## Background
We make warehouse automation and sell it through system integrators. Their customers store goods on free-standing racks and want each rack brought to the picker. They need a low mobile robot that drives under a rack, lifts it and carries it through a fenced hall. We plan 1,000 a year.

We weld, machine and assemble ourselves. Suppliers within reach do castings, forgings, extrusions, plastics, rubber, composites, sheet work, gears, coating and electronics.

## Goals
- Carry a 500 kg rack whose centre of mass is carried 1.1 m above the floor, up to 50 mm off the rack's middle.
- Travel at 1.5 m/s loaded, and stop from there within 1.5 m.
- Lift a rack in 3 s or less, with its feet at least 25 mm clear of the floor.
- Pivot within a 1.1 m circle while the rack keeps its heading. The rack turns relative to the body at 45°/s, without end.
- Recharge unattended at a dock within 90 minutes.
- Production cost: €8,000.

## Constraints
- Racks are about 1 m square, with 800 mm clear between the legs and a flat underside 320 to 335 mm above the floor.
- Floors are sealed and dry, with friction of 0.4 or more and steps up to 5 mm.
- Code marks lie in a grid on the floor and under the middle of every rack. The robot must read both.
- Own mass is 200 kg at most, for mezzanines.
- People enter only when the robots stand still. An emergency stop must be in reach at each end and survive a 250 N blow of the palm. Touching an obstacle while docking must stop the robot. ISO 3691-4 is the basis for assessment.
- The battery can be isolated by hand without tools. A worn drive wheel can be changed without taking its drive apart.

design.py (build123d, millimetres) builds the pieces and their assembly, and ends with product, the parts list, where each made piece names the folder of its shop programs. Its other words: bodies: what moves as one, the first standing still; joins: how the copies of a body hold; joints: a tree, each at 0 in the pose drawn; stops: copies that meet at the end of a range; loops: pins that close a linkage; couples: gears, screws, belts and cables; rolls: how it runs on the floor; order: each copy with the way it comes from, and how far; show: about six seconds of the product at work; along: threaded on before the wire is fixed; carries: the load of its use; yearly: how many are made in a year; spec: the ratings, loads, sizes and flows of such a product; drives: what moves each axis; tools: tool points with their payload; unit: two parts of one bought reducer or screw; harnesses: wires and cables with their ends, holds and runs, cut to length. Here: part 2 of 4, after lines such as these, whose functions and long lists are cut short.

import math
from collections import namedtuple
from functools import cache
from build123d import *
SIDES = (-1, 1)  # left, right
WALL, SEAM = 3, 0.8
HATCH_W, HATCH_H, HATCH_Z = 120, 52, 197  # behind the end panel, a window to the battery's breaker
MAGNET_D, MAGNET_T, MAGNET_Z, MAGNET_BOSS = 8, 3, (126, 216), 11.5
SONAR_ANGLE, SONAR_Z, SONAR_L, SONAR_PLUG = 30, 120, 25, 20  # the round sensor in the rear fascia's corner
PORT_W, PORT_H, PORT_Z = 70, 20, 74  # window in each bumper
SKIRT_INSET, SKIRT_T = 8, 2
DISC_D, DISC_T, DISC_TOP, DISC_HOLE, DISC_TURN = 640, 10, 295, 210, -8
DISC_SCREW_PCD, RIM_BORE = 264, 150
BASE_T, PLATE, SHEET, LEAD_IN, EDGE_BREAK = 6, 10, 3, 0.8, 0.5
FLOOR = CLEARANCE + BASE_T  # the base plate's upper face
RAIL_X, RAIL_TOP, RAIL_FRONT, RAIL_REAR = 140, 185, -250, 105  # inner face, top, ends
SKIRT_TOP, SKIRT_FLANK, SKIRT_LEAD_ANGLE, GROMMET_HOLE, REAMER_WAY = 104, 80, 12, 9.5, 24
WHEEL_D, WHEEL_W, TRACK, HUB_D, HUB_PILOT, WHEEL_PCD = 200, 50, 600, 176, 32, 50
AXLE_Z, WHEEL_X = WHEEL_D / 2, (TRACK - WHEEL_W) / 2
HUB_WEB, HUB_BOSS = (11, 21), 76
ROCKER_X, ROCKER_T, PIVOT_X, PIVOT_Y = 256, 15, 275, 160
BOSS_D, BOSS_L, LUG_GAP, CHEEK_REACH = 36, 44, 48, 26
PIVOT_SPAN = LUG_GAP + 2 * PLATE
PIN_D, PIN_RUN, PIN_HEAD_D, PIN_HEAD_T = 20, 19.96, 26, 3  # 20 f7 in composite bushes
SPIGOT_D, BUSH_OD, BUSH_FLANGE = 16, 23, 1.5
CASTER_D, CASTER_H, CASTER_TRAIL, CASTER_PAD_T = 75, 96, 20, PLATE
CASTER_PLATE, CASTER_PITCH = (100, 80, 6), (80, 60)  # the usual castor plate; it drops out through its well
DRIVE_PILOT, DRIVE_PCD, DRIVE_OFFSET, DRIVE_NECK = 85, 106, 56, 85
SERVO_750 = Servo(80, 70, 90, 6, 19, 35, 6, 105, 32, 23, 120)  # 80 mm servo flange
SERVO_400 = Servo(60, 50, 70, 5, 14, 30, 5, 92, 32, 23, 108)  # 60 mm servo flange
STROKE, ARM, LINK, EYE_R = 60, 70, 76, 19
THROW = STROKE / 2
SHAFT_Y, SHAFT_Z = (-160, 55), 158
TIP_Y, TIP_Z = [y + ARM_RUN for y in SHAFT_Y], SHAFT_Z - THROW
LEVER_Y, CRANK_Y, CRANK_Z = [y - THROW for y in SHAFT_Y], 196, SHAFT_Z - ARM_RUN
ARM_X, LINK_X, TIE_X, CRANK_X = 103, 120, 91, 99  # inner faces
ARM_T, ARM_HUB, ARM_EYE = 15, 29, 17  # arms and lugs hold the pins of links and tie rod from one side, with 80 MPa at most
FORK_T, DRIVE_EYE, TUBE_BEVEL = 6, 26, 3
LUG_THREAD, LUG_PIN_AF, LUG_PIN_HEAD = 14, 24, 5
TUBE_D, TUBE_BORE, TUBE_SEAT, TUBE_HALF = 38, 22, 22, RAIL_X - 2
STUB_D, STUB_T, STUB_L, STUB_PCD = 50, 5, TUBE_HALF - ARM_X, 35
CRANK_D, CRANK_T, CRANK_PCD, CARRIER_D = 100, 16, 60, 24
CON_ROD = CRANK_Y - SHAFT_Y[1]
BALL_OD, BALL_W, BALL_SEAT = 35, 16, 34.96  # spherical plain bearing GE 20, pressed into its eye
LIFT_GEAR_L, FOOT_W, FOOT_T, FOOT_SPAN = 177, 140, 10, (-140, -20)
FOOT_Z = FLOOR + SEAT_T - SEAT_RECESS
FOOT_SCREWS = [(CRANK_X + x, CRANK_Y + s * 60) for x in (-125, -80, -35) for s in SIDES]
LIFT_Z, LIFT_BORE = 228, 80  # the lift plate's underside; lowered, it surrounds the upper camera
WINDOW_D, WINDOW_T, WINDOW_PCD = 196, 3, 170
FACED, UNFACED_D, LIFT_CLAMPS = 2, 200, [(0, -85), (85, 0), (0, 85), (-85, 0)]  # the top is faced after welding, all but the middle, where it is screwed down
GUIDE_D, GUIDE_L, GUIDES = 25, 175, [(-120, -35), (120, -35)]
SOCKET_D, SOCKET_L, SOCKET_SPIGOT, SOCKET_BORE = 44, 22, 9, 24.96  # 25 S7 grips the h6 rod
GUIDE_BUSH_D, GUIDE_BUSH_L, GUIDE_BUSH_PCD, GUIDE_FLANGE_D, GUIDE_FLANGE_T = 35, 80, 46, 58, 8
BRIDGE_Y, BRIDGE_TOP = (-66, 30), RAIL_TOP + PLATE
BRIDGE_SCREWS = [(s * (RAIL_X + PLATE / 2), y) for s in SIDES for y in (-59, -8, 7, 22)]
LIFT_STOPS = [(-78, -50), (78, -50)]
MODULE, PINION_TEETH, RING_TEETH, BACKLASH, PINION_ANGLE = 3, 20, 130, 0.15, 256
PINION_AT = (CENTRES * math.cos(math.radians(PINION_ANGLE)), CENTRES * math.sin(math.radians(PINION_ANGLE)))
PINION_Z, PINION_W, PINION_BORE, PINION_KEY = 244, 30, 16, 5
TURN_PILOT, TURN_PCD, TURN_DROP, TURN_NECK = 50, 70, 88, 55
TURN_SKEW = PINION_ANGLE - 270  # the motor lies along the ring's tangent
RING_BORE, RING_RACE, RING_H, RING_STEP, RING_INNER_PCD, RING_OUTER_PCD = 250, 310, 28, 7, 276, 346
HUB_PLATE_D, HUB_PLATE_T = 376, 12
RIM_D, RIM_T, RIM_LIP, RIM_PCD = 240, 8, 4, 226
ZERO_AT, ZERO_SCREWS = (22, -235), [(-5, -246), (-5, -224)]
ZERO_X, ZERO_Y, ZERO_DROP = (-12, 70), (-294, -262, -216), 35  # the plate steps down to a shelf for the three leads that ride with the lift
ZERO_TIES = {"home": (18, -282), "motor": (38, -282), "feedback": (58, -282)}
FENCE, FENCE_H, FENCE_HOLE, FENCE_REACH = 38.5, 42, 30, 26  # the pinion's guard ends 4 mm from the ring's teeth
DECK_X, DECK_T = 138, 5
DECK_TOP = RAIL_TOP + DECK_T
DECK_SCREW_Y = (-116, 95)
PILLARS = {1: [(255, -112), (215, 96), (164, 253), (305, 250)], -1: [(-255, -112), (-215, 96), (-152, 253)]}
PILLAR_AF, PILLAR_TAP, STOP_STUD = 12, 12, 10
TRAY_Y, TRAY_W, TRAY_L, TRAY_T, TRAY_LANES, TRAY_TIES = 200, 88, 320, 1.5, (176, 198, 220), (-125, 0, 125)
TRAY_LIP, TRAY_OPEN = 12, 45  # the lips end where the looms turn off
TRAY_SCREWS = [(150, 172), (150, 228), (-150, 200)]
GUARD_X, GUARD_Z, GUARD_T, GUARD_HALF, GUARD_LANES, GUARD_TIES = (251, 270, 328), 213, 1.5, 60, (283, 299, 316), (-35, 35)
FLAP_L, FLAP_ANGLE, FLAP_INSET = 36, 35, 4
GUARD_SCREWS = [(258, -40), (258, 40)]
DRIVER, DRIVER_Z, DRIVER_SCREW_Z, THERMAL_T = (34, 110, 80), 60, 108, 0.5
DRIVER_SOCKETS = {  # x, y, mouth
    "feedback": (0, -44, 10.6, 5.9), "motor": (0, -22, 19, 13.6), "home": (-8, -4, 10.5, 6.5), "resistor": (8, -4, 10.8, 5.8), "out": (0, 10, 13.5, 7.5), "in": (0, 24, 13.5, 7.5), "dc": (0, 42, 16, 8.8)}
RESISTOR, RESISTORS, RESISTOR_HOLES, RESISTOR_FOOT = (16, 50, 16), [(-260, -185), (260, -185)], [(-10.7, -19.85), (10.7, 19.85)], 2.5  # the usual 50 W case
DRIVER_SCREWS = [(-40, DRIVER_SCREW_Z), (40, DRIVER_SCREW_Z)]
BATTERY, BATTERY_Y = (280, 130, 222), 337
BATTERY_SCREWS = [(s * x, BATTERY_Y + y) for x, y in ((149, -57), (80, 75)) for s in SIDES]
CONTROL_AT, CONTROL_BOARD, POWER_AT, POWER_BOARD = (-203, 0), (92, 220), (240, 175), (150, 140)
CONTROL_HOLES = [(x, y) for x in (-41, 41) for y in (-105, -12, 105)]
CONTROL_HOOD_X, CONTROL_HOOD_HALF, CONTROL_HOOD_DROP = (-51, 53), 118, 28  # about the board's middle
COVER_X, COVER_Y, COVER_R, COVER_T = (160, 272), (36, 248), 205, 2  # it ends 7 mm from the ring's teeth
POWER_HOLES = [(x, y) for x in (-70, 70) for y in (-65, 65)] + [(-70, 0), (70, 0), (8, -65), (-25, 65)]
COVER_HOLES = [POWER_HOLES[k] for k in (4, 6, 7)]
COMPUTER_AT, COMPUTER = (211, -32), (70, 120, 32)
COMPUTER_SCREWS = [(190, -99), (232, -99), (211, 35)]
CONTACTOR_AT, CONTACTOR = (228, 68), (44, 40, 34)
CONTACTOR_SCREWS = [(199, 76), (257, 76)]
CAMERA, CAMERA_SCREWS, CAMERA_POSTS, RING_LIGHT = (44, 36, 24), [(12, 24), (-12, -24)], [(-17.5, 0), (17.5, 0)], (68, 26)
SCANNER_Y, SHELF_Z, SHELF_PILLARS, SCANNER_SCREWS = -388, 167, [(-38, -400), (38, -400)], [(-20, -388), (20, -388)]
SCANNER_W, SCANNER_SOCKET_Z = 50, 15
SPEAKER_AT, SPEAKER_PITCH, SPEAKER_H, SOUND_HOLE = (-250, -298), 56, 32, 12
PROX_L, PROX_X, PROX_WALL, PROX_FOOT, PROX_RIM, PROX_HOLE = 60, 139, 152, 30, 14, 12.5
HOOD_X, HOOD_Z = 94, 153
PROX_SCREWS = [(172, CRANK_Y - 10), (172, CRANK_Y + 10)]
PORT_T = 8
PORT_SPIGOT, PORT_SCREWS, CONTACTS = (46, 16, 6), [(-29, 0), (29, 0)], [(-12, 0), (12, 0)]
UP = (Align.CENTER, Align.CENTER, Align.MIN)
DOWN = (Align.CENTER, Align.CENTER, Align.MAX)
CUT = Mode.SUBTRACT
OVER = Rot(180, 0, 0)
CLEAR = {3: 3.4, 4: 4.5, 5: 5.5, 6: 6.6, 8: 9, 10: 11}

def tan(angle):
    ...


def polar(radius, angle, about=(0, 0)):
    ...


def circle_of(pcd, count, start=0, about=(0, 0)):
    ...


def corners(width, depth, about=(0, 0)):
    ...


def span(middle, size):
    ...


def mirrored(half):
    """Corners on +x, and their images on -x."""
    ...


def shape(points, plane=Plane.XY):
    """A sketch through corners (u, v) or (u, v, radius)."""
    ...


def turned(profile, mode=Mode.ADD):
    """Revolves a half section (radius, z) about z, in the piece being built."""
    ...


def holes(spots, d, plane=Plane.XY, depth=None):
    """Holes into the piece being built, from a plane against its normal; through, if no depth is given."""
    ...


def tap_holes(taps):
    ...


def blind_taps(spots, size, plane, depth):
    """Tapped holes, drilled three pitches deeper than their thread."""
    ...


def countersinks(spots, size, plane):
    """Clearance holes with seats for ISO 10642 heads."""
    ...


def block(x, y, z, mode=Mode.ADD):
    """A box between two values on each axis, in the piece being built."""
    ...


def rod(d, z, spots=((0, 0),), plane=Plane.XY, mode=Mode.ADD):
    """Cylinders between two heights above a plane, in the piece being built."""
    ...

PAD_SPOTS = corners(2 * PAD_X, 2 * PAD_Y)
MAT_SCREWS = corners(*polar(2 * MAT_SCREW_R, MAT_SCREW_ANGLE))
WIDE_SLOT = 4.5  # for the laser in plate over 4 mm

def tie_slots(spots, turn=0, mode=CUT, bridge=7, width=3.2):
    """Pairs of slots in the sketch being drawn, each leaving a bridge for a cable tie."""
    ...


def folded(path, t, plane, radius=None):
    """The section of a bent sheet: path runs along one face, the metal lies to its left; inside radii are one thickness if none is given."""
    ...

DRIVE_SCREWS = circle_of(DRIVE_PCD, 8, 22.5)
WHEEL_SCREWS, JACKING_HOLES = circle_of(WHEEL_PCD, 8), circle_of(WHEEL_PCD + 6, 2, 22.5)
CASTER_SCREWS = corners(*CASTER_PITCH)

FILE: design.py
def grooved_end(d, at, groove, width):
    """The end of a pin's half section: a DIN 471 groove that starts at this height, a land and a lead-in."""
    return [(d / 2, at), (groove / 2, at), (groove / 2, at + width), (d / 2, at + width), (d / 2, at + width + 1.6), (d / 2 - 0.8, at + width + 2.4), (0, at + width + 2.4)]


PIN_HEAD = [(0, -PIN_HEAD_T), (PIN_HEAD_D / 2, -PIN_HEAD_T), (PIN_HEAD_D / 2, 0), (PIN_RUN / 2, 0)]
PIVOT_SHIM, LINK_SHIM = 2, 1  # DIN 988, at the plates' nominal thickness; the fitter picks what fills the gap under the circlip
PIVOT_GRIP, LINK_SHOULDER = PIVOT_SPAN + PIVOT_SHIM + 0.6, PLATE + 2.3
LINK_GRIP = LINK_SHOULDER + ARM_T + LINK_SHIM + 0.3
PIVOT_PIN = PIN_HEAD + grooved_end(PIN_RUN, PIVOT_GRIP, 19, 1.3)
LINK_PIN = PIN_HEAD + [(PIN_RUN / 2, LINK_SHOULDER - 0.5), (PIN_RUN / 2 - 0.5, LINK_SHOULDER), (SPIGOT_D / 2 - 0.02, LINK_SHOULDER)] + grooved_end(SPIGOT_D - 0.04, LINK_GRIP, 15.2, 1.1)


def make_pivot_pin():
    with BuildPart() as pin:
        turned(PIVOT_PIN)
    return pin.part


def wheel_section(stock=0):
    """Rim and web of the iron hub; stock is what the lathe takes off."""
    rim, boss, (low, high) = HUB_D / 2, HUB_BOSS / 2, HUB_WEB
    return [(0, low - stock), (boss - stock, low - stock), (boss + 2, low + 2), (rim - 7, low + 2, 4), (rim - 6 + stock / 13, -stock), (rim + stock, -stock), (rim + stock, WHEEL_W + stock), (rim - 6 + stock / 30, WHEEL_W + stock), (rim - 7, high - 1, 4), (boss + 1, high - 1), (boss - stock, high + stock), (0, high + stock)]


def make_wheel_hub():
    with BuildPart() as hub:
        turned(wheel_section())
        holes([(0, 0)], HUB_PILOT)
        chamfer(hub.edges().filter_by(GeomType.CIRCLE).filter_by(lambda e: e.radius < HUB_PILOT).sort_by(Axis.Z)[0], LEAD_IN)
        holes(WHEEL_SCREWS, CLEAR[5])
        holes(JACKING_HOLES, 6)
    return hub.part


def make_tyre():
    with BuildPart() as tyre:
        turned([(HUB_D / 2, 0), (AXLE_Z, 0, 4), (AXLE_Z, WHEEL_W, 4), (HUB_D / 2, WHEEL_W)])
    return tyre.part


# ---------------------------------------------------------------- lift
def eyes(first, second, length):
    """The outline round two eyes of these radii, the second on +x."""
    angle = math.degrees(math.acos((first - second) / length))
    near, far = [polar(first, s * angle) for s in SIDES], [polar(second, s * angle, (length, 0)) for s in SIDES]
    with BuildSketch() as sketch:
        with BuildLine():
            Line(near[0], far[0])
            ThreePointArc(far[0], (length + second, 0), far[1])
            Line(far[1], near[1])
            ThreePointArc(near[1], (-first, 0), near[0])
        make_face()
    return sketch.sketch


def make_rock_tube():
    with BuildPart() as tube:
        rod(BOSS_D, (-TUBE_HALF, TUBE_HALF))
        holes([(0, 0)], TUBE_BORE)
        for s in SIDES:
            rod(BUSH_OD, (s * (TUBE_HALF - TUBE_SEAT), s * TUBE_HALF), mode=CUT)
        for d, size in ((BOSS_D, TUBE_BEVEL), (BUSH_OD, LEAD_IN)):
            chamfer([e for e in tube.edges().filter_by(GeomType.CIRCLE) if abs(e.center().Z) > TUBE_HALF - 1 and round(2 * e.radius) == d], size)
        turned([(BOSS_D / 2 - 1, -ARM_X), (TUBE_D / 2, -ARM_X), (TUBE_D / 2, ARM_X), (BOSS_D / 2 - 1, ARM_X)])
    return tube.part


def arms(*angles):
    with BuildPart() as arm:
        with BuildSketch():
            for angle in angles:
                add(Rot(0, 0, angle) * eyes(ARM_HUB, ARM_EYE, ARM))
        extrude(amount=ARM_T)
        holes([(0, 0)], BOSS_D + 0.2)
        holes([polar(ARM, angle) for angle in angles], SPIGOT_D)
    return arm.part


def make_bell_crank():
    return arms(0, -90)


def make_lift_arm():
    return arms(0)


def flanged_section(length):
    return [(0, -STUB_T), (STUB_D / 2, -STUB_T), (STUB_D / 2, 0), (PIN_RUN / 2, 0), (PIN_RUN / 2, length - 1), (PIN_RUN / 2 - 1, length), (0, length)]


FLANGE_SCREWS, FLANGE_FACE = circle_of(STUB_PCD, 4, 45), Plane((0, 0, -STUB_T), (1, 0, 0), (0, 0, -1))


DRIVE_PIN_SCREWS = circle_of(STUB_PCD, 4, 45, (0, -ARM))


def make_drive_crank():
    """The bell crank that the connecting rod pulls. The pin's flange is screwed to its lower eye."""
    with BuildPart() as crank:
        with BuildSketch() as outline:
            add(eyes(ARM_HUB, ARM_EYE, ARM))
            add(Rot(0, 0, -90) * eyes(ARM_HUB, DRIVE_EYE, ARM))
            fillet(outline.vertices().sort_by_distance((ARM_HUB, -ARM_HUB, 0))[0], 10)
        extrude(amount=ARM_T)
        holes([(0, 0)], BOSS_D + 0.2)
        holes([(ARM, 0)], SPIGOT_D)
        holes([(0, -ARM)], PIN_D)
        holes(DRIVE_PIN_SCREWS, 5)
    return crank.part


def make_fork_arm():
    """Carries the far end of the connecting rod's pin. Its weld fills the bevel at the tube's end, and is dressed flush."""
    with BuildPart() as arm:
        extrude(eyes(ARM_HUB, ARM_EYE, ARM), amount=FORK_T)
        holes([(0, 0)], BOSS_D + 0.2)
        holes([(ARM, 0)], PIN_D)
    return arm.part


def flanged_pin(length):
    with BuildPart() as pin:
        turned(flanged_section(length))
        countersinks(FLANGE_SCREWS, 5, FLANGE_FACE)
    return pin.part


def make_stub_shaft():
    return flanged_pin(STUB_L)


def make_rocker_pin():
    return flanged_pin(PIVOT_SPAN)


LUG_ROOT, LUG_RELIEF, LUG_TIP = LUG_THREAD / 2 - 1.1, LINK_SHOULDER + 2.5, LINK_SHOULDER + ARM_T
LUG_PIN_SHANK = [(PIN_RUN / 2, 0), (PIN_RUN / 2, LINK_SHOULDER - LEAD_IN), (PIN_RUN / 2 - LEAD_IN, LINK_SHOULDER)]
LUG_PIN_END = [(LUG_THREAD / 2, LUG_TIP - 1.5), (LUG_THREAD / 2 - 1.5, LUG_TIP)]


def make_lug_pin():
    """Screwed into its lug from outside, down to its shoulder; its chamfers draw the frame up off the stops."""
    with BuildPart() as pin:
        with BuildSketch():
            RegularPolygon(LUG_PIN_AF / 2, 6, major_radius=False)
        extrude(amount=-LUG_PIN_HEAD)
        turned([(0, 0), *LUG_PIN_SHANK, (LUG_ROOT, LINK_SHOULDER), (LUG_ROOT, LUG_RELIEF), (LUG_THREAD / 2, LUG_RELIEF), *LUG_PIN_END, (0, LUG_TIP)])
    return pin.part


def make_link_pin():
    with BuildPart() as pin:
        turned(LINK_PIN)
    return pin.part


def make_lift_link():
    with BuildPart() as link:
        extrude(eyes(EYE_R, EYE_R, LINK), amount=PLATE)
        holes([(0, 0), (LINK, 0)], BUSH_OD)
    return link.part


def waisted_rod(length, radius, bore):
    with BuildPart() as link:
        with BuildSketch() as side:
            Rectangle(length, 22, align=(Align.MIN, Align.CENTER))
            Circle(EYE_R)
            with Locations((length, 0)):
                Circle(radius)
            fillet([v for v in side.vertices() if abs(v.Y) > 5], 20)
        extrude(amount=PLATE)
        holes([(0, 0)], BUSH_OD)
        holes([(length, 0)], bore)
    return link.part


def make_tie_rod():
    return waisted_rod(SHAFT_Y[1] - SHAFT_Y[0], EYE_R, BUSH_OD)


def make_connecting_rod():
    return waisted_rod(CON_ROD, 26, BALL_SEAT)


CRANK_SCREWS = circle_of(CRANK_PCD, 8, 180)[1:]
CRANK_BORE, CRANK_BORE_DEPTH = 14, 8.5


def make_crank():
    with BuildPart() as crank:
        rod(CRANK_D, (0, CRANK_T))
        holes([(0, 0)], CARRIER_D)
        chamfer(crank.edges().filter_by(GeomType.CIRCLE).group_by(Axis.Z)[0], LEAD_IN)
        holes([(-THROW, 0)], PIN_D)
        holes(CRANK_SCREWS, CLEAR[8])
        holes(CRANK_SCREWS, CRANK_BORE, Plane.XY.offset(CRANK_T), CRANK_BORE_DEPTH)
    return crank.part


COLLAR_T = LINK_X + (PLATE - BALL_W) / 2 - CRANK_X - CRANK_T
PRESS_R, BALL_SEAT_R = PIN_D / 2 + 0.025, PIN_D / 2 - 0.01
CRANK_PIN = [(0, 1 - CRANK_T), (PRESS_R - 0.5, 1 - CRANK_T), (PRESS_R, 2.5 - CRANK_T), (PRESS_R, 0), (12, 0), (12, COLLAR_T), (BALL_SEAT_R, COLLAR_T)] + grooved_end(2 * BALL_SEAT_R, COLLAR_T + BALL_W + 0.1, 19, 1.3)
CRANK_PIN_TIP, PIN_BORE_DEPTH = CRANK_PIN[-1][1], 8  # an ISO 4762 M8 head ends flush with the tip, which the lift switches see


def make_crank_pin():
    """Pressed into the crank. A screw through it into the reducer's flange clamps its collar."""
    with BuildPart() as pin:
        turned(CRANK_PIN)
        holes([(0, 0)], CLEAR[8])
        holes([(0, 0)], CRANK_BORE, Plane.XY.offset(CRANK_PIN_TIP), PIN_BORE_DEPTH)
    return pin.part


RING_INNER_SCREWS, RING_DOWELS, RING_OUTER_SCREWS = circle_of(RING_INNER_PCD, 8), circle_of(RING_INNER_PCD, 2, 67.5), circle_of(RING_OUTER_PCD, 8, 22.5)
TURN_SCREWS = circle_of(TURN_PCD, 4, 45 + TURN_SKEW, PINION_AT)
LIFT_TAPS, WINDOW_SCREWS = {8: RING_INNER_SCREWS, 5: ZERO_SCREWS}, circle_of(WINDOW_PCD, 4, 45)


def make_lift_plate():
    with BuildPart() as plate:
        with BuildSketch():
            Circle(RING_RACE / 2 + 2)
            add(shape(mirrored([(LINK_X + PLATE, TIP_Y[0] - 32, 12), (LINK_X + PLATE, TIP_Y[1] + 32, 12)])))
            add(shape([(-112, -110), (-96, -258, 16), (4, -258, 8), (4, -200, 20), (50, -130)]))  # carries the turn drive
        extrude(amount=PLATE)
        rod(UNFACED_D, (0, PLATE + FACED))
        holes([(0, 0)], LIFT_BORE)
        holes(LIFT_CLAMPS, CLEAR[8])
        tap_holes(LIFT_TAPS)
        holes(WINDOW_SCREWS, 4)
        holes(RING_DOWELS, 8)
        holes([PINION_AT], TURN_PILOT)
        holes(TURN_SCREWS, CLEAR[6])
        holes(GUIDES, BOSS_D + 0.2)
    return plate.part


def make_camera_window():
    """The floor of the well in the disc: it covers the upper camera and its light, and is wiped from above."""
    with BuildPart() as window:
        rod(WINDOW_D, (0, WINDOW_T))
        holes(WINDOW_SCREWS, CLEAR[4])
    return window.part


def make_lift_lug():
    top = LIFT_Z - TIP_Z - LINK
    with BuildPart() as lug:
        extrude(shape(mirrored([(15, -17, 14), (24, top)])), amount=ARM_T)
        holes([(0, 0)], LUG_THREAD)
    return lug.part


SOCKET_OUTSIDE = [(BOSS_D / 2 - LEAD_IN, SOCKET_SPIGOT), (BOSS_D / 2, SOCKET_SPIGOT - LEAD_IN), (BOSS_D / 2, 0), (SOCKET_D / 2, 0)]


def make_guide_socket():
    bore = SOCKET_BORE / 2
    with BuildPart() as socket:
        turned([*SOCKET_OUTSIDE, (SOCKET_D / 2, -SOCKET_L), (bore + LEAD_IN, -SOCKET_L), (bore, LEAD_IN - SOCKET_L), (bore, SOCKET_SPIGOT)])
    return socket.part


def make_guide_rod():
    with BuildPart() as guide:
        rod(GUIDE_D, (-GUIDE_L, 0))
        chamfer(guide.edges().filter_by(GeomType.CIRCLE), LEAD_IN)
    return guide.part


GUIDE_BUSH_SCREWS = [spot for guide in GUIDES for spot in circle_of(GUIDE_BUSH_PCD, 4, 45, guide)]
BRIDGE_TAPS = {4: CAMERA_SCREWS + [(x, -y) for x, y in CAMERA_SCREWS], 5: GUIDE_BUSH_SCREWS, 6: LIFT_STOPS}


def make_bridge():
    front, rear = BRIDGE_Y
    end = RAIL_X + PLATE + 3
    with BuildPart() as bridge:
        extrude(shape(mirrored([(end, front, 4), (end, rear, 4), (118, rear, 4), (112, -6, 8), (36, -6, 8), (30, rear, 4)])), amount=PLATE)  # two notches pass the lower camera's cables
        holes(GUIDES, GUIDE_BUSH_D)
        holes(BRIDGE_SCREWS, CLEAR[5])
        tap_holes(BRIDGE_TAPS)
    return bridge.part


# ---------------------------------------------------------------- turntable
def gear(teeth, backlash):
    """A spur gear's outline: 20 degree involutes, one tooth on +x."""
    pitch = MODULE * teeth / 2
    base, root, tip = pitch * math.cos(math.radians(20)), pitch - 1.25 * MODULE, pitch + MODULE

    def half(radius):
        pressure = math.acos(min(base / radius, 1))
        return math.degrees((math.pi * MODULE / 2 - backlash) / (2 * pitch) + tan(20) - math.radians(20) - math.tan(pressure) + pressure)

    start = max(base, root)
    radii = [start + (tip - start) * k / 4 for k in (range(5) if base > root else (0, 2, 4))]
    edges = []
    for k in range(teeth):
        at, step = 360 * k / teeth, 360 / teeth
        for s in SIDES:
            flank = [polar(r, at + s * half(r)) for r in radii]
            edges += [Edge.make_three_point_arc(*flank[i:i + 3]) for i in range(0, len(flank) - 1, 2)]
            if base > root:
                edges.append(Edge.make_line(polar(root, at + s * half(root)), flank[0]))
        edges.append(Edge.make_three_point_arc(*[polar(tip, at + s * half(tip)) for s in (-1, 0, 1)]))
        edges.append(Edge.make_three_point_arc(polar(root, at + half(root)), polar(root, at + step / 2), polar(root, at + step - half(root))))
    return Face(Wire(edges))


KEYWAY_TO = PINION_BORE / 2 + 2.3  # DIN 6885 key 5 x 5


def make_pinion():
    with BuildPart() as pinion:
        extrude(gear(PINION_TEETH, BACKLASH), amount=PINION_W, dir=(0, 0, 1))
        holes([(0, 0)], PINION_BORE)
        Cone(PINION_BORE / 2 + LEAD_IN, PINION_BORE / 2, LEAD_IN, align=UP, mode=CUT)
        block((0, KEYWAY_TO), span(0, PINION_KEY), (0, PINION_W), CUT)
    return pinion.part


def make_pinion_guard():
    """Three walls round the pinion and both nips; the disc is their lid."""
    flat = FENCE - 3 * GUARD_T
    with BuildPart() as guard:
        extrude(folded([(-FENCE, FENCE_H), (-FENCE, 0), (FENCE, 0), (FENCE, FENCE_H)], GUARD_T, Plane.XZ.offset(-FENCE_REACH)), amount=FENCE_REACH + flat)
        block((-flat, flat), (0, flat), (0, GUARD_T))
        extrude(folded([(-FENCE, FENCE_H), (-FENCE, 0), (0, 0)], GUARD_T, Plane.YZ), amount=flat, both=True)
        holes([(0, 0)], FENCE_HOLE)
        holes(circle_of(TURN_PCD, 4, 45), CLEAR[6])
    return guard.part


DISC_SCREWS, RIM_SCREWS = circle_of(DISC_SCREW_PCD, 4), circle_of(RIM_PCD, 4, 45)
FLAG_SCREWS = [(ZERO_AT[0] + s * 15, ZERO_AT[1]) for s in SIDES]
FLAG_T, FLAG_HOLES = 2.5, [(x - ZERO_AT[0], 0) for x, y in FLAG_SCREWS]
FLAG_TAPS = [(x, -y) for x, y in FLAG_SCREWS], 3, Plane(OVER), 5


def make_hub_plate():
    with BuildPart() as hub:
        rod(HUB_PLATE_D, (0, HUB_PLATE_T))
        holes([(0, 0)], DISC_HOLE)
        holes(DISC_SCREWS, 8)
        countersinks(RING_OUTER_SCREWS, 8, Plane.XY.offset(HUB_PLATE_T))
        countersinks(RIM_SCREWS, 4, Plane.XY.offset(HUB_PLATE_T))
    return hub.part


RIM_OUTSIDE = [(RIM_D / 2, -RIM_T), (RIM_D / 2, 0), (DISC_HOLE / 2 - 0.3, 0), (DISC_HOLE / 2 - 0.3, RIM_LIP - 0.8), (DISC_HOLE / 2 - 1.1, RIM_LIP)]
RIM_INSIDE = [(RIM_BORE / 2 + 3, RIM_LIP), (RIM_BORE / 2, RIM_LIP - 3), (RIM_BORE / 2, -RIM_T)]


def make_opening_rim():
    with BuildPart() as rim:
        turned(RIM_OUTSIDE + RIM_INSIDE)
        holes(RIM_SCREWS, 4)
    return rim.part


DISC_CHAMFER, DISC_TAPS = 1, {8: PAD_SPOTS, 4: MAT_SCREWS}


def make_disc():
    with BuildPart() as disc:
        rod(DISC_D, (0, DISC_T))
        holes([(0, 0)], DISC_HOLE)
        chamfer(disc.edges().group_by(Axis.Z)[-1], DISC_CHAMFER)
        countersinks(DISC_SCREWS, 8, Plane.XY.offset(DISC_T))
        tap_holes(DISC_TAPS)
        blind_taps(*FLAG_TAPS)
    return disc.part


def make_zero_flag():
    with BuildPart() as flag:
        with BuildSketch():
            RectangleRounded(44, 16, 3)
        extrude(amount=FLAG_T)
        countersinks(FLAG_HOLES, 3, Plane.XY.offset(FLAG_T))
    return flag.part


def make_zero_plate():
    front, step, rear = ZERO_Y
    with BuildPart() as plate:
        extrude(folded([(front, -ZERO_DROP), (step, -ZERO_DROP), (step, 0), (rear, 0)], SHEET, Plane.YZ.offset(ZERO_X[0])), amount=ZERO_X[1] - ZERO_X[0])
        with BuildSketch(Plane.XY.offset(-ZERO_DROP)):
            tie_slots(ZERO_TIES.values(), 90, Mode.ADD)
        extrude(amount=SHEET, mode=CUT)
        holes([ZERO_AT], PROX_HOLE)
        holes(ZERO_SCREWS, CLEAR[5])
    return plate.part


# ---------------------------------------------------------------- carriers of the electrics
CONTROL_POSTS = [(CONTROL_AT[0] + x, CONTROL_AT[1] + y) for x, y in CONTROL_HOLES]
POWER_POSTS, COVER_POSTS = [[(POWER_AT[0] + x, POWER_AT[1] + y) for x, y in spots] for spots in (POWER_HOLES, COVER_HOLES)]
DECK_TAPS = {
    1: {3: POWER_POSTS, 4: GUARD_SCREWS + COMPUTER_SCREWS + CONTACTOR_SCREWS + TRAY_SCREWS[:2]},
    -1: {3: CONTROL_POSTS, 4: [(-x, y) for x, y in GUARD_SCREWS] + TRAY_SCREWS[2:]},
}
DECK_TIES = {1: [(226, 251), (264, 251)], -1: [(-162, -185), (-162, -235), (-171, 272)]}


def deck(side, outline, notch_end=BRIDGE_Y[1] + 1):
    notch = RAIL_X + PLATE + 4
    inner = [(DECK_X, notch_end), (notch, notch_end, 2), (notch, BRIDGE_Y[0] - 1, 2), (DECK_X, BRIDGE_Y[0] - 1)]
    with BuildPart() as plate:
        with BuildSketch():
            add(shape([(side * p[0], *p[1:]) for p in outline + inner]))
            tie_slots(DECK_TIES[side], 90 if side < 0 else 0, width=WIDE_SLOT)
        extrude(amount=DECK_T)
        holes(PILLARS[side] + [(side * (RAIL_X + PLATE / 2), y) for y in DECK_SCREW_Y], CLEAR[5])
        tap_holes(DECK_TAPS[side])
    return plate.part


def make_right_deck():
    """Its notch for the bridge runs on past the fork arm's hub."""
    return deck(1, [(DECK_X, -125, 5), (GUARD_X[1], -125, 8), (GUARD_X[1], 98, 8), (322, 98, 8), (322, 264, 8), (DECK_X, 264, 5)], SHAFT_Y[1] + ARM_HUB)


def make_left_deck():
    return deck(-1, [(DECK_X, -250, 5), (176, -250, 5), (176, -125, 10), (GUARD_X[1], -125, 8), (GUARD_X[1], 118, 8), (168, 135, 15), (168, 240, 10), (184, 256, 10), (184, 284, 5), (159, 284, 3), (159, 268, 3), (DECK_X, 262, 3)])

def make_cable_tray():
    half = TRAY_W / 2
    with BuildPart() as tray:
        extrude(folded([(-half, TRAY_LIP), (-half, 0), (half, 0), (half, TRAY_LIP)], TRAY_T, Plane.YZ), amount=TRAY_L / 2, both=True)
        for x, y in corners(TRAY_L, TRAY_W):
            block(span(x, 2 * TRAY_OPEN), span(y, 6 * TRAY_T), (0, TRAY_LIP), CUT)
        with BuildSketch():
            tie_slots([(x, y - TRAY_Y) for x in TRAY_TIES for y in TRAY_LANES], mode=Mode.ADD)
        extrude(amount=TRAY_T, mode=CUT)
        holes([(x, y - TRAY_Y) for x, y in TRAY_SCREWS], CLEAR[4])
    return tray.part


def make_wheel_guard():
    foot, wall, edge = GUARD_X
    root = (GUARD_HALF + FLAP_INSET, GUARD_Z)
    with BuildPart() as guard:
        extrude(folded([(foot, DECK_TOP), (wall, DECK_TOP), (wall, GUARD_Z), (edge, GUARD_Z)], GUARD_T, Plane.XZ), amount=GUARD_HALF, both=True)
        extrude(folded(mirrored([polar(FLAP_L, -FLAP_ANGLE, root), root])[::-1], GUARD_T, Plane.YZ.offset(wall + FLAP_INSET)), amount=edge - wall - FLAP_INSET)
        with BuildSketch(Plane.XY.offset(GUARD_Z)):
            tie_slots([(x, y) for x in GUARD_LANES for y in GUARD_TIES], 90, Mode.ADD)
        extrude(amount=GUARD_T, mode=CUT)
        holes(GUARD_SCREWS, CLEAR[4])
    return guard.part


def make_control_hood():
    """Keeps the ring's grease and what falls in under the disc off the control board. It reaches under the lift plate; the plugs leave at its ends."""
    outer, inner = CONTROL_HOOD_X
    with BuildPart() as hood:
        extrude(folded([(outer, -CONTROL_HOOD_DROP), (outer, 0), (inner, 0)], GUARD_T, Plane.XZ), amount=CONTROL_HOOD_HALF, both=True)
        holes(CONTROL_HOLES, CLEAR[3])
    return hood.part


def make_power_cover():
    """An insulating roof over the contactor's studs, the battery's terminals and all of the power board that lies under the shell's opening."""
    with BuildPart() as cover:
        with BuildSketch() as roof:
            with Locations((sum(COVER_X) / 2, sum(COVER_Y) / 2)):
                Rectangle(COVER_X[1] - COVER_X[0], COVER_Y[1] - COVER_Y[0])
            Circle(COVER_R, mode=CUT)
            fillet(roof.vertices(), 6)
        extrude(amount=COVER_T)
        holes(COVER_POSTS, CLEAR[3])
    return cover.part


STUD_ROOT, STUD_RELIEF, STOP_GAP = 2.3, 1.5, 0.5
PILLAR_L, SHELF_PILLAR_L, LIFT_STOP_L = RAIL_TOP - FLOOR, SHELF_Z - FLOOR, LIFT_Z - BRIDGE_TOP - STOP_GAP


def hexagon_bar(length):
    with BuildPart() as bar:
        with BuildSketch():
            RegularPolygon(PILLAR_AF / 2, 6, major_radius=False)
        extrude(amount=length)
    return bar.part


def pillar(length):
    with BuildPart() as post:
        add(hexagon_bar(length))
        for end in (Plane(OVER), Plane.XY.offset(length)):
            blind_taps([(0, 0)], 5, end, PILLAR_TAP)
    return post.part


def make_deck_pillar():
    return pillar(PILLAR_L)


def make_scanner_pillar():
    return pillar(SHELF_PILLAR_L)


def make_lift_stop():
    """Carries the lift frame while its pins are out; the crank passes its dead centre clear of it."""
    with BuildPart() as stop:
        add(hexagon_bar(LIFT_STOP_L))
        turned([(0, -STOP_STUD), (STUD_ROOT, -STOP_STUD), (3, 3 - STUD_ROOT - STOP_STUD), (3, -STUD_RELIEF), (STUD_ROOT, -STUD_RELIEF), (STUD_ROOT, 0), (0, 0)])
    return stop.part


def make_scanner_shelf():
    with BuildPart() as shelf:
        with BuildSketch():
            with Locations((0, SCANNER_Y + 10)):
                RectangleRounded(96, 72, 8)
            tie_slots([(0, SCANNER_Y + 35)])
        extrude(amount=SHEET)
        holes(SHELF_PILLARS, CLEAR[5])
        holes(SCANNER_SCREWS, CLEAR[3])
    return shelf.part


def make_sensor_bracket():
    """Holds both lift switches, and reaches over the crank as its hood."""
    with BuildPart() as bracket:
        extrude(folded([(HOOD_X, HOOD_Z), (PROX_WALL, HOOD_Z), (PROX_WALL, FLOOR), (PROX_WALL + PROX_FOOT, FLOOR)], SHEET, Plane.XZ), amount=THROW + PROX_RIM, both=True)
        holes([(s * THROW, CRANK_Z) for s in SIDES], PROX_HOLE, Plane.YZ)
        holes([(x, y - CRANK_Y) for x, y in PROX_SCREWS], CLEAR[5])
    return bracket.part


CONTACT_D, CONTACT_T, CONTACT_STUD, CONTACT_HOLE, CONTACT_SEAT = 15, 3, 24, 5.2, (15.2, 2.5)
CONTACT = [(0, -CONTACT_T), (CONTACT_D / 2, -CONTACT_T), (CONTACT_D / 2, 0), (2.5, 0), (2.5, CONTACT_STUD - 0.6), (1.9, CONTACT_STUD), (0, CONTACT_STUD)]


def port_block():
    """What fills a bumper's window: z = 0 lies on the skirt, and a spigot passes through it."""
    with BuildPart() as body:
        with BuildSketch():
            RectangleRounded(PORT_W, PORT_H, 5)
        extrude(amount=PORT_T)
        with BuildSketch():
            RectangleRounded(*PORT_SPIGOT[:2], 4)
        extrude(amount=-PORT_SPIGOT[2])
    return body.part


def make_charge_block():
    with BuildPart() as body:
        add(port_block())
        holes(PORT_SCREWS, 3)
        holes(CONTACTS, CONTACT_HOLE)
        holes(CONTACTS, CONTACT_SEAT[0], Plane.XY.offset(PORT_T), CONTACT_SEAT[1])
    return body.part


def make_charge_contact():
    with BuildPart() as contact:
        turned(CONTACT)
    return contact.part


def make_thermal_pad():
    with BuildPart() as pad:
        with BuildSketch():
            with Locations((0, DRIVER_Z + DRIVER[2] / 2)):
                RectangleRounded(DRIVER[1] - 4, DRIVER[2] - 4, 3)
        extrude(amount=-THERMAL_T)
        holes(DRIVER_SCREWS, 5)
    return pad.part


# ---------------------------------------------------------------- bought motors and reducers
def servo_screws(servo):
    return circle_of(servo.pcd, 4, 45)


def servo_section(servo, z):
    """The frame's section, with room for the flange screws at its corners."""
    with BuildSketch(Plane.XY.offset(z)) as sketch:
        Rectangle(servo.size, servo.size)
        with Locations(*circle_of(servo.pcd + 12, 4, 45)):
            RectangleRounded(21, 21, 6, mode=CUT)
    return sketch.sketch


def servo_gland(servo):
    block((-12, 12), (servo.size / 2 - 2, servo.size / 2 + 5), span(-servo.gland, 24))
    rod(14, (servo.size / 2, servo.size / 2 + 10), [(-servo.gland, 0)], Plane.ZX)


def make_servo_frame(servo):
    with BuildPart() as frame:
        with BuildSketch():
            RectangleRounded(servo.size, servo.size, 5)
        extrude(amount=-8)
        extrude(servo_section(servo, 0), amount=-servo.frame)
        rod(servo.pilot - 0.04, (0, 3))
        holes(servo_screws(servo), CLEAR[servo.screw])
        holes([(0, 0)], servo.shaft + 0.1)
        rod(servo.size / 2 + 1, (14 - servo.frame, -16), mode=CUT)
    return frame.part


def make_servo_rotor(servo):
    with BuildPart() as rotor:
        rod(servo.shaft, (-servo.frame - servo.brake - 8, servo.reach))
        chamfer(rotor.edges().sort_by(Axis.Z)[-1], 0.8)
        rod(servo.size / 2, (14.2 - servo.frame, -16.2))
        block((0, servo.shaft / 2 + 2), span(0, servo.key), (10, servo.reach - 3))
    return rotor.part


def make_servo_brake(servo):
    with BuildPart() as brake:
        extrude(servo_section(servo, -servo.frame), amount=-servo.brake)
        servo_gland(servo)
        holes([(0, 0)], servo.shaft + 0.4)
    return brake.part


def encoder_z(servo):
    return -servo.frame - servo.brake - servo.encoder / 2


def make_servo_encoder(servo):
    with BuildPart() as encoder:
        rod(servo.size - 10, span(encoder_z(servo), servo.encoder))
        fillet(encoder.edges().sort_by(Axis.Z)[0], 4)
        rod(10, (servo.size / 2 - 8, servo.size / 2 + 5), [(encoder_z(servo), 0)], Plane.ZX)
        rod(servo.shaft + 0.4, (encoder_z(servo), 0), mode=CUT)
    return encoder.part


def motor_seat(plane, servo, reach):
    """A reducer's input flange, with the room for its input shaft, in the piece being built. The plane's normal points in."""
    with BuildPart(mode=Mode.PRIVATE) as flange:
        with BuildSketch(plane):
            RectangleRounded(servo.size, servo.size, 5)
        extrude(amount=16)
    add(flange.part)
    rod(servo.size - 6, (0, 45), plane=plane)
    rod(servo.pilot, (0, 4), plane=plane, mode=CUT)
    rod(servo.shaft + 16.1, (0, servo.reach + 6.2), plane=plane, mode=CUT)
    rod(servo.shaft + 22.2, (servo.reach - 4.2, servo.reach + 6.2), plane=plane, mode=CUT)
    rod(14.1, (0, reach), plane=plane, mode=CUT)
    rod(servo.screw, (0, 16), servo_screws(servo), plane, CUT)


def make_reducer_input(servo, reach):
    """The keyed hub and first pinion's shaft, in the motor's frame."""
    with BuildPart() as shaft:
        rod(servo.shaft + 16, (6, servo.reach + 6))
        rod(servo.shaft + 22, (servo.reach - 4, servo.reach + 6))
        rod(14, (servo.reach + 5, reach))
        rod(servo.shaft, (0, servo.reach + 1), mode=CUT)
        block((0, servo.shaft / 2 + 2.3), span(0, servo.key), (0, servo.reach), CUT)
    return shaft.part


DRIVE_INPUT = Plane((0, -DRIVE_NECK, -DRIVE_OFFSET), (0, 0, 1), (0, 1, 0))
LIFT_INPUT = Plane.XY.offset(-LIFT_GEAR_L)
TURN_INPUT = Plane((TURN_NECK, 0, -TURN_DROP), (0, -1, 0), (-1, 0, 0))
DRIVE_FACE = WHEEL_X + HUB_WEB[0] - ROCKER_X


def make_wheel_reducer():
    """Its mounting face is on z = 0, the output toward +z."""
    with BuildPart() as case:
        block((-42, 42), (-42, 42), span(-DRIVE_OFFSET, 84))
        fillet(case.edges().filter_by(Axis.Z), 14)
        rod(DRIVE_PCD + 18, (-14, 0))
        rod(DRIVE_PILOT - 0.04, (0, 22))
        chamfer(case.edges().sort_by(Axis.Z)[-1], 1)
        motor_seat(DRIVE_INPUT, SERVO_750, DRIVE_NECK)
        rod(CARRIER_D + 0.1, (-DRIVE_OFFSET - 20.2, 0), mode=CUT)
        rod(66.1, (-0.2, 22), mode=CUT)
        rod(72.2, (3.8, 14.2), mode=CUT)
        rod(8, (-14, 0), DRIVE_SCREWS, mode=CUT)
    return case.part


def make_wheel_reducer_output():
    with BuildPart() as output:
        rod(HUB_PILOT - 0.04, (0, DRIVE_FACE + 8))
        chamfer(output.edges().sort_by(Axis.Z)[-1], 0.8)
        rod(CARRIER_D, (-DRIVE_OFFSET - 20, 0))
        rod(66, (0, DRIVE_FACE))
        rod(72, (4, 14))
        rod(5, (DRIVE_FACE - 13, DRIVE_FACE), WHEEL_SCREWS, mode=CUT)
    return output.part


def make_lift_reducer():
    """Its output face is on z = 0; the foot lies toward -y."""
    sole = FOOT_Z - CRANK_Z
    with BuildPart() as case:
        rod(100, (FOOT_SPAN[0] - 6, -10))
        chamfer(case.edges().filter_by(GeomType.CIRCLE), 3)
        block(span(0, FOOT_W), (sole, sole + FOOT_T), FOOT_SPAN)
        block((-36, 36), (sole, -20), FOOT_SPAN)
        motor_seat(LIFT_INPUT, SERVO_750, 80)
        rod(CARRIER_D + 0.1, (-100.2, 0), mode=CUT)
        rod(80.1, (-40.2, 0), mode=CUT)
        rod(86.2, (-34.2, -21.8), mode=CUT)
        holes([(x - CRANK_X, y - CRANK_Y) for x, y in FOOT_SCREWS], CLEAR[10], Plane.ZX)
    return case.part


def make_lift_reducer_output():
    with BuildPart() as output:
        rod(CARRIER_D - 0.04, (-100, 6))
        chamfer(output.edges().sort_by(Axis.Z)[-1], 0.8)
        rod(80, (-40, 0))
        rod(86, (-34, -22))
        rod(8, (-16, 0), circle_of(CRANK_PCD, 8), mode=CUT)
    return output.part


def make_turn_reducer():
    """Its mounting face is on z = 0, the output up."""
    with BuildPart() as case:
        block((-31, 31), (-31, 31), (-14, 0))
        block((-31, 31), (-31, 31), span(-TURN_DROP, 62))
        fillet(case.edges().filter_by(Axis.Z), 4)
        rod(58, (-TURN_DROP, 0))
        rod(TURN_PILOT - 0.04, (0, 5))
        chamfer(case.edges().sort_by(Axis.Z)[-1], 0.8)
        motor_seat(TURN_INPUT, SERVO_400, TURN_NECK)
        rod(CARRIER_D + 0.1, (-TURN_DROP - 15.2, 5), mode=CUT)
        rod(40.2, (-40.2, -19.8), mode=CUT)
        rod(6, (-14, 0), circle_of(TURN_PCD, 4, 45), mode=CUT)
    return case.part


KEY_L, PINION_SEAT = 20, PINION_Z - LIFT_Z
KEY_PLANE = Plane((PINION_BORE / 2 - 3, 0, PINION_SEAT + PINION_W / 2), (0, 0, 1), (1, 0, 0))
SHAFT_END = Plane.XY.offset(PINION_SEAT + PINION_W - 1)


def make_key():
    with BuildPart() as key:
        with BuildSketch():
            SlotOverall(KEY_L, PINION_KEY)
        extrude(amount=PINION_KEY)
    return key.part


def make_turn_reducer_output():
    with BuildPart() as output:
        rod(PINION_BORE - 0.02, (0, SHAFT_END.origin.Z))
        chamfer(output.edges().sort_by(Axis.Z)[-1], 0.8)
        rod(CARRIER_D, (-TURN_DROP - 15, PINION_SEAT))
        rod(40, (-40, -20))
        add(KEY_PLANE * make_key(), mode=CUT)
        holes([(0, 0)], 6, SHAFT_END, 16)
    return output.part


# ---------------------------------------------------------------- bought bearings and casters
RACE_Z = (RING_H + RING_STEP) / 2


def make_slewing_inner_ring():
    race = RING_RACE / 2 - 0.1
    with BuildPart() as ring:
        turned([(RING_BORE / 2, 0), (race, 0), (race, RACE_Z - 6), (race + 6, RACE_Z), (race, RACE_Z + 6), (race, RING_H), (RING_BORE / 2, RING_H)])
        holes(RING_INNER_SCREWS, CLEAR[8])
        holes(RING_INNER_SCREWS, 14, Plane.XY.offset(RING_H), 8)
        holes(RING_DOWELS, 8.03)
    return ring.part


def make_slewing_gear_ring():
    race = RING_RACE / 2
    with BuildPart() as ring:
        extrude(Pos(0, 0, RING_STEP) * gear(RING_TEETH, 0.05), amount=RING_H, dir=(0, 0, 1))
        turned([(0, 0), (race, 0), (race, RACE_Z - 6), (race + 6, RACE_Z), (race, RACE_Z + 6), (race, 2 * RING_H), (0, 2 * RING_H)], CUT)
        holes(RING_OUTER_SCREWS, 8, Plane.XY.offset(RING_H + RING_STEP), 18)
    return ring.part


def make_caster_plate():
    with BuildPart() as plate:
        with BuildSketch(Plane.XY.offset(CASTER_H)):
            RectangleRounded(*CASTER_PLATE[:2], 8)
        extrude(amount=-CASTER_PLATE[2])
        rod(62, (CASTER_H - 13, CASTER_H))
        rod(20.1, (CASTER_H - 13, CASTER_H - 4), mode=CUT)
        rod(36.2, (CASTER_H - 8.1, CASTER_H - 3), mode=CUT)
        holes(CASTER_SCREWS, CLEAR[8])
    return plate.part


def make_caster_fork():
    with BuildPart() as fork:
        rod(62, (CASTER_D + 2, CASTER_H - 13.1))
        rod(20, (CASTER_D + 2, CASTER_H - 4))
        rod(36, (CASTER_H - 8, CASTER_H - 4))
        extrude(shape([(-26, CASTER_D + 3), (CASTER_TRAIL - 10, 22, 10), (CASTER_TRAIL + 18, 22, 10), (28, CASTER_D + 3)], Plane.YZ), amount=5.8, both=True)
        holes([(CASTER_TRAIL, CASTER_D / 2)], 12.1, Plane.YZ)
    return fork.part


def make_caster_wheels():
    half = [(0, 28), (11, 28), (11, 25), (26, 25), (28, 30), (CASTER_D / 2, 30, 3), (CASTER_D / 2, 6, 3), (6, 6)]
    with BuildPart() as wheels:
        turned(half + [(p[0], -p[1], *p[2:]) for p in half[::-1]])
    return wheels.part


def make_bush(length):
    with BuildPart() as bush:
        turned([(PIN_D / 2, BUSH_FLANGE), (15, BUSH_FLANGE), (15, 0), (BUSH_OD / 2, 0), (BUSH_OD / 2, BUSH_FLANGE + 0.6 - length), (BUSH_OD / 2 - 0.3, BUSH_FLANGE - length), (PIN_D / 2, BUSH_FLANGE - length)])
    return bush.part


def make_rod_bearing_ball():
    with BuildPart() as ball:
        Sphere(14.5)
        rod(BALL_OD, span(0, BALL_W), mode=Mode.INTERSECT)
        holes([(0, 0)], PIN_D)
    return ball.part


def make_rod_bearing_ring():
    with BuildPart() as ring:
        rod(BALL_OD, (-6, 6))
        chamfer(ring.edges().filter_by(GeomType.CIRCLE), 0.6)
        Sphere(14.54, mode=CUT)
    return ring.part


def make_guide_bush():
    with BuildPart() as bush:
        rod(GUIDE_BUSH_D, (GUIDE_FLANGE_T - GUIDE_BUSH_L, 0))
        chamfer(bush.edges().sort_by(Axis.Z)[0], 0.6)
        rod(GUIDE_FLANGE_D, (0, GUIDE_FLANGE_T))
        holes([(0, 0)], GUIDE_D + 0.08)
        chamfer(bush.edges().filter_by(GeomType.CIRCLE).group_by(SortBy.RADIUS)[0], LEAD_IN)
        holes(circle_of(GUIDE_BUSH_PCD, 4, 45), CLEAR[5])
        holes(circle_of(GUIDE_BUSH_PCD, 4, 45), 9, Plane.XY.offset(GUIDE_FLANGE_T), 5.1)
    return bush.part


def make_circlip(groove, thickness, lug):
    inner = groove / 2
    with BuildPart() as ring:
        with BuildSketch():
            with Locations((0, 0.5)):
                Circle(inner + 2)
            Rectangle(11, inner + lug, align=(Align.CENTER, Align.MAX))
            Circle(inner + lug, mode=Mode.INTERSECT)
            Circle(inner, mode=CUT)
            Rectangle(3.4, groove, align=(Align.CENTER, Align.MAX), mode=CUT)
            with Locations(*[(s * 3.6, -inner - 1.3) for s in SIDES]):
                Circle(0.9, mode=CUT)
        extrude(amount=thickness)
    return ring.part


# ---------------------------------------------------------------- bought electrics
XT60_PIN, XT30_PIN = 3.6, 2.5


def network_socket(x, y, z, inward):
    """An RJ45 socket with its contact comb, in the piece being built."""
    block(span(x, 28), span(y, 14), span(z, 13.5), CUT)
    block((x, x + 15 * inward), span(y, 8), (z - 2.5, z - 2))


def lead_socket(pins, plane):
    """A JST PA socket in the piece being built: its mouth on the plane, its row along the plane's x."""
    with Locations(plane):
        Box(2 * pins + 2.6, 5.9, 5, align=DOWN, mode=CUT)


SCANNER_SOCKET, SONAR_SOCKET = Plane((-SCANNER_W / 2, 0, SCANNER_SOCKET_Z), (0, 1, 0), (-1, 0, 0)), Plane(OVER).offset(PORT_SPIGOT[2])
SPEAKER_SOCKET, REAR_SONAR_SOCKET = Plane.XY.offset(SPEAKER_H), Plane((0, 8, -SONAR_PLUG), (1, 0, 0), (0, 1, 0))


def make_driver():
    """Either broad side takes the two screws and the thermal pad; the sockets are on top."""
    thick, long, high = DRIVER
    with BuildPart() as driver:
        block(span(0, thick), span(0, long), (DRIVER_Z, DRIVER_Z + high))
        fillet(driver.edges().filter_by(Axis.X), 3)
        for x in (-9, 0, 9):
            block(span(x, 4), span(0, long), (DRIVER_Z, DRIVER_Z + 14), CUT)  # cooling fins
        for x, y, across, along in DRIVER_SOCKETS.values():
            block(span(x, across), span(y, along), span(DRIVER_Z + high, 24), CUT)
        for port, d, pin in (("dc", 3.5, XT60_PIN), ("resistor", 2, XT30_PIN)):
            x, y = DRIVER_SOCKETS[port][:2]
            rod(d, (DRIVER_Z + high - 13, DRIVER_Z + high), [(x + s * pin, y) for s in SIDES])
        for s in SIDES:
            rod(4, (s * (thick / 2 - 10), s * thick / 2), DRIVER_SCREWS, Plane.YZ, CUT)
    return driver.part


def make_braking_resistor():
    with BuildPart() as resistor:
        Box(*RESISTOR, align=UP)
        fillet(resistor.edges().filter_by(Axis.Y).group_by(Axis.Z)[-1], 4)
        for x, y in RESISTOR_HOLES:
            block(span(x, 8), span(y, 10), (0, RESISTOR_FOOT))
        holes(RESISTOR_HOLES, 3.2)
        rod(6.2, (RESISTOR_FOOT, RESISTOR[2]), RESISTOR_HOLES, mode=CUT)
    return resistor.part


BATTERY_FRONT, BATTERY_BACK = span(BATTERY_Y, BATTERY[1])
BATTERY_OUT, BATTERY_CAN, BATTERY_IN = (50, BATTERY_FRONT, 232), (BATTERY[0] / 2, 300, 232), (-BATTERY[0] / 2, 335, 160)


def make_battery():
    wide, deep, high = BATTERY
    top = FLOOR + high
    with BuildPart() as pack:
        block(span(0, wide), span(BATTERY_Y, deep), (FLOOR, top))
        fillet(pack.edges().filter_by(Axis.Z), 3)
        block(span(0, wide + 32), span(BATTERY_SCREWS[0][1], 14), (FLOOR, FLOOR + 4))
        for x, y in BATTERY_SCREWS[2:]:
            block(span(x, 24), (BATTERY_Y, y + 7), (FLOOR, FLOOR + 4))
        holes(BATTERY_SCREWS, CLEAR[5])
        block((-70, 70), span(BATTERY_Y, 70), (top - 22, top), CUT)
        block((-80, 80), span(BATTERY_Y, 20), (top, top + 7))  # handle
        block(span(0, 20), (BATTERY_BACK, BATTERY_BACK + 4), span(HATCH_Z, 42))  # the breaker, which is the robot's main switch
        block(span(0, 12), (BATTERY_BACK, BATTERY_BACK + 14), (HATCH_Z + 2, HATCH_Z + 10))  # its lever
        block(span(BATTERY_OUT[0], 36), span(BATTERY_FRONT, 32), span(BATTERY_OUT[2], 16.5), CUT)
        block(span(BATTERY_CAN[0], 14), span(BATTERY_CAN[1], 7.5), span(BATTERY_CAN[2], 7.5), CUT)
        block(span(BATTERY_IN[0], 18), span(BATTERY_IN[1], 8.8), span(BATTERY_IN[2], 16), CUT)
        block(span(BATTERY_OUT[0], 1.5), (BATTERY_FRONT, BATTERY_FRONT + 17), span(BATTERY_OUT[2], 17))  # between the SB50's poles
        rod(3.5, (BATTERY_IN[0], BATTERY_IN[0] + 10), [(BATTERY_IN[1], BATTERY_IN[2] + s * XT60_PIN) for s in SIDES], Plane.YZ)
    return pack.part


NETWORK_Y, NETWORK_Z, COMPUTER_PLUG_X = (-2, 14), 207, 186
AERIAL_AT = (COMPUTER_AT[0], COMPUTER_AT[1] - COMPUTER[1] / 2, DECK_TOP + 20)


def make_computer():
    (x, y), (wide, long, high) = COMPUTER_AT, COMPUTER
    with BuildPart() as case:
        block(span(x, wide), span(y, long), (0, high))
        block(span(x, wide - 12), (y - long / 2 - 13, y), (0, 3))
        block(span(x, 16), (y, y + long / 2 + 13), (0, 3))
        for k in range(-4, 5):
            block(span(x + 7 * k, 4), span(y, long), (high - 4, high), CUT)  # cooling fins
        holes(COMPUTER_SCREWS, CLEAR[4])
        for at in NETWORK_Y:
            network_socket(x - wide / 2, at, NETWORK_Z - DECK_TOP, 1)
        block(span(COMPUTER_PLUG_X, 7.5), span(y + long / 2, 14), span(NETWORK_Z - DECK_TOP, 7.5), CUT)
    return case.part


def make_aerial():
    with BuildPart() as aerial:
        rod(9, (-6, 52), [(0, -14)])
        fillet(aerial.edges().sort_by(Axis.Z)[-1], 3)
        rod(8, (0, 14), plane=Plane.XZ)
    return aerial.part


CONTACTOR_STUDS = [(CONTACTOR_AT[0] + s * 11, CONTACTOR_AT[1] - 6) for s in SIDES]


def make_contactor():
    (x, y), (wide, long, high) = CONTACTOR_AT, CONTACTOR
    with BuildPart() as case:
        block(span(x, wide), span(y, long), (0, high))
        fillet(case.edges().filter_by(Axis.Z), 5)
        block(span(x, wide + 26), span(CONTACTOR_SCREWS[0][1], 14), (0, 3))
        block(span(x, 2), span(y, long), (high, high + 10))  # barrier between the studs
        rod(5, (high, high + 9), CONTACTOR_STUDS)
        holes(CONTACTOR_SCREWS, CLEAR[4])
    return case.part


def make_camera():
    wide, deep, high = CAMERA
    with BuildPart() as camera:
        Box(*CAMERA, align=UP)
        fillet(camera.edges().filter_by(Axis.Z), 3)
        for x, y in CAMERA_SCREWS:
            block(span(x, 11), (0, 1.2 * y), (0, 3))
        holes(CAMERA_SCREWS, CLEAR[4])
        turned([(0, high), (11, high), (11, high + 16), (9, high + 16), (6, high + 13), (0, high + 14)])
        holes(CAMERA_POSTS, 3, Plane.XY.offset(high), 7)
        network_socket(wide / 2, 0, 9, -1)
    return camera.part


def make_scanner():
    with BuildPart() as scanner:
        Box(SCANNER_W, SCANNER_W, 35, align=UP)
        fillet(scanner.edges().filter_by(Axis.Z), 5)
        turned([(0, 35), (22, 35), (19, 60), (21, 60), (21, 70, 3), (0, 70)])
        rod(3, (0, 7), [(x, y - SCANNER_Y) for x, y in SCANNER_SCREWS], mode=CUT)
        lead_socket(8, SCANNER_SOCKET)
    return scanner.part


def make_sonar():
    with BuildPart() as sonar:
        add(port_block())
        rod(3, (0, 7), PORT_SCREWS, mode=CUT)
        holes(CONTACTS, 14, Plane.XY.offset(PORT_T), 1)
        lead_socket(3, SONAR_SOCKET)
    return sonar.part


def make_rear_sonar():
    """Its horn is set askew in the barrel, and looks straight back from the corner."""
    with BuildPart() as sonar:
        turned([(0, -SONAR_L), (10, -SONAR_L), (10, -14), (11, -14), (11, 0), (14, 0), (14, 1.2), (13.2, 2), (0, 2)])
        holes([(0, 0)], 14, Plane(Pos(0, 0, -2) * Rot(0, -SONAR_ANGLE, 0)).offset(12), 13)
        block(span(0, 20), (REAR_SONAR_SOCKET.origin.Y, 11), (-SONAR_L, -14), CUT)
        lead_socket(3, REAR_SONAR_SOCKET)
    return sonar.part


def make_speaker():
    with BuildPart() as speaker:
        with BuildSketch():
            RectangleRounded(68, 68, 6)
        extrude(amount=4)
        turned([(0, 4), (31, 4), (22, 20), (22, SPEAKER_H, 3), (0, SPEAKER_H)])
        Cone(28, 8, 12, align=UP, mode=CUT)
        holes(corners(SPEAKER_PITCH, SPEAKER_PITCH), CLEAR[4])
        lead_socket(2, SPEAKER_SOCKET)
    return speaker.part


def make_proximity_switch():
    with BuildPart() as switch:
        rod(12, (-PROX_L + 8, 0))
        chamfer(switch.edges().filter_by(GeomType.CIRCLE), 0.6)
        rod(9, (-PROX_L, -1))
    return switch.part


def make_grommet():
    groove = GROMMET_HOLE / 2
    with BuildPart() as grommet:
        turned([(3, -SKIRT_T - 2), (7, -SKIRT_T - 2, 1), (7, -SKIRT_T), (groove, -SKIRT_T), (groove, 0), (6, 0), (6, 0.8), (3, 0.8)])
    return grommet.part


def make_stop_body():
    with BuildPart() as body:
        rod(29.5, (0, 11))
        fillet(body.edges().sort_by(Axis.Z)[-1], 1.2)
        turned([(0, -18), (10, -18), (11, -16), (11, -15), (10.4, -15), (10.4, -13), (11, -13), (11, 0), (0, 0)])
        rod(18.3, (5, 11), mode=CUT)
    return body.part


def make_stop_head():
    with BuildPart() as head:
        turned([(0, 10.2), (9, 10.2), (9, 16.5), (20, 16.5, 1.5), (20, 32, 9.5), (0, 32)])
    return head.part


def make_stop_nut():
    with BuildPart() as nut:
        rod(29, (-WALL - 6, -WALL))
        holes(circle_of(29, 12), 2.9)
        holes([(0, 0)], 22)
    return nut.part


def make_stop_contacts():
    with BuildPart() as contacts:
        block(span(0, 29.5), span(0, 29.5), (-19, -13))
        fillet(contacts.edges().filter_by(Axis.Z), 2)
        turned([(0, -18), (11, -18), (11, -15), (10.7, -15), (10.7, -13), (0, -13)], CUT)  # clips onto the barrel
        for x in (-5, 5):
            block(span(x, 9.7), span(0, 38), (-47, -19))
        for x, y in corners(10, 38):
            block(span(x, 4.5), span(y, 12), span(-39, 4.5), CUT)
        rod(6.5, (-47, -45), corners(10, 28), mode=CUT)
    return contacts.part


def make_button_body():
    with BuildPart() as body:
        turned([(0, -30), (10, -30), (10, -16), (11, -16), (11, 0), (12.5, 0), (12.5, 1.4), (11.7, 2.2), (8.6, 2.2), (8.6, -3.4), (0, -3.4)])
        for x in (-5.5, 0, 5.5):
            block(span(x, 0.5), span(0, 2.8), (-37, -30))
    return body.part


def make_button_cap():
    with BuildPart() as cap:
        rod(17, (-0.3, 2.5))
        fillet(cap.edges().sort_by(Axis.Z)[-1], 0.25)
    return cap.part


# ---------------------------------------------------------------- bought fasteners
def make_nut(d, flats, high):
    with BuildPart() as nut:
        with BuildSketch():
            RegularPolygon(flats / 2, 6, major_radius=False)
            Circle(d / 2, mode=CUT)
        extrude(amount=high)
    return nut.part


WASHER_T, SPACER_FLANGE = 2, 1.2


def make_washer(bore, d, t):
    with BuildPart() as washer:
        rod(d, (0, t))
        holes([(0, 0)], bore)
    return washer.part


def make_magnet():
    with BuildPart() as magnet:
        rod(MAGNET_D, (0, MAGNET_T))
        chamfer(magnet.edges().filter_by(GeomType.CIRCLE), 0.15)
    return magnet.part


def make_shell_spacer():
    """The screw clamps through its sleeve, not through the plastic."""
    with BuildPart() as spacer:
        rod(15, (0, SPACER_FLANGE))
        rod(8, (-WALL, 0))
        holes([(0, 0)], 5.3)
    return spacer.part


def make_dowel():
    with BuildPart() as dowel:
        rod(8, (0, 24))
        chamfer(dowel.edges().filter_by(GeomType.CIRCLE), 0.8)
    return dowel.part


def make_standoff(length):
    with BuildPart() as standoff:
        add(make_nut(3, 5.5, length))
        rod(3, (-5, length - 6))
    return standoff.part


HEADS = {  # across, high, socket
    "ISO4762": {5: (8.5, 5, 4), 6: (10, 6, 5), 8: (13, 8, 6), 10: (16, 10, 8)},
    "ISO7380": {3: (5.7, 1.65, 2), 4: (7.6, 2.2, 2.5), 5: (9.5, 2.75, 3), 6: (10.5, 3.3, 4)},
    "ISO10642": {3: (6.72, 1.86, 2), 4: (8.96, 2.48, 2.5), 5: (11.2, 3.1, 3), 8: (17.92, 4.96, 5)},
    "TAPPING": {2.9: (5.5, 2.4, 2), 4.2: (8, 3.5, 3)},
}
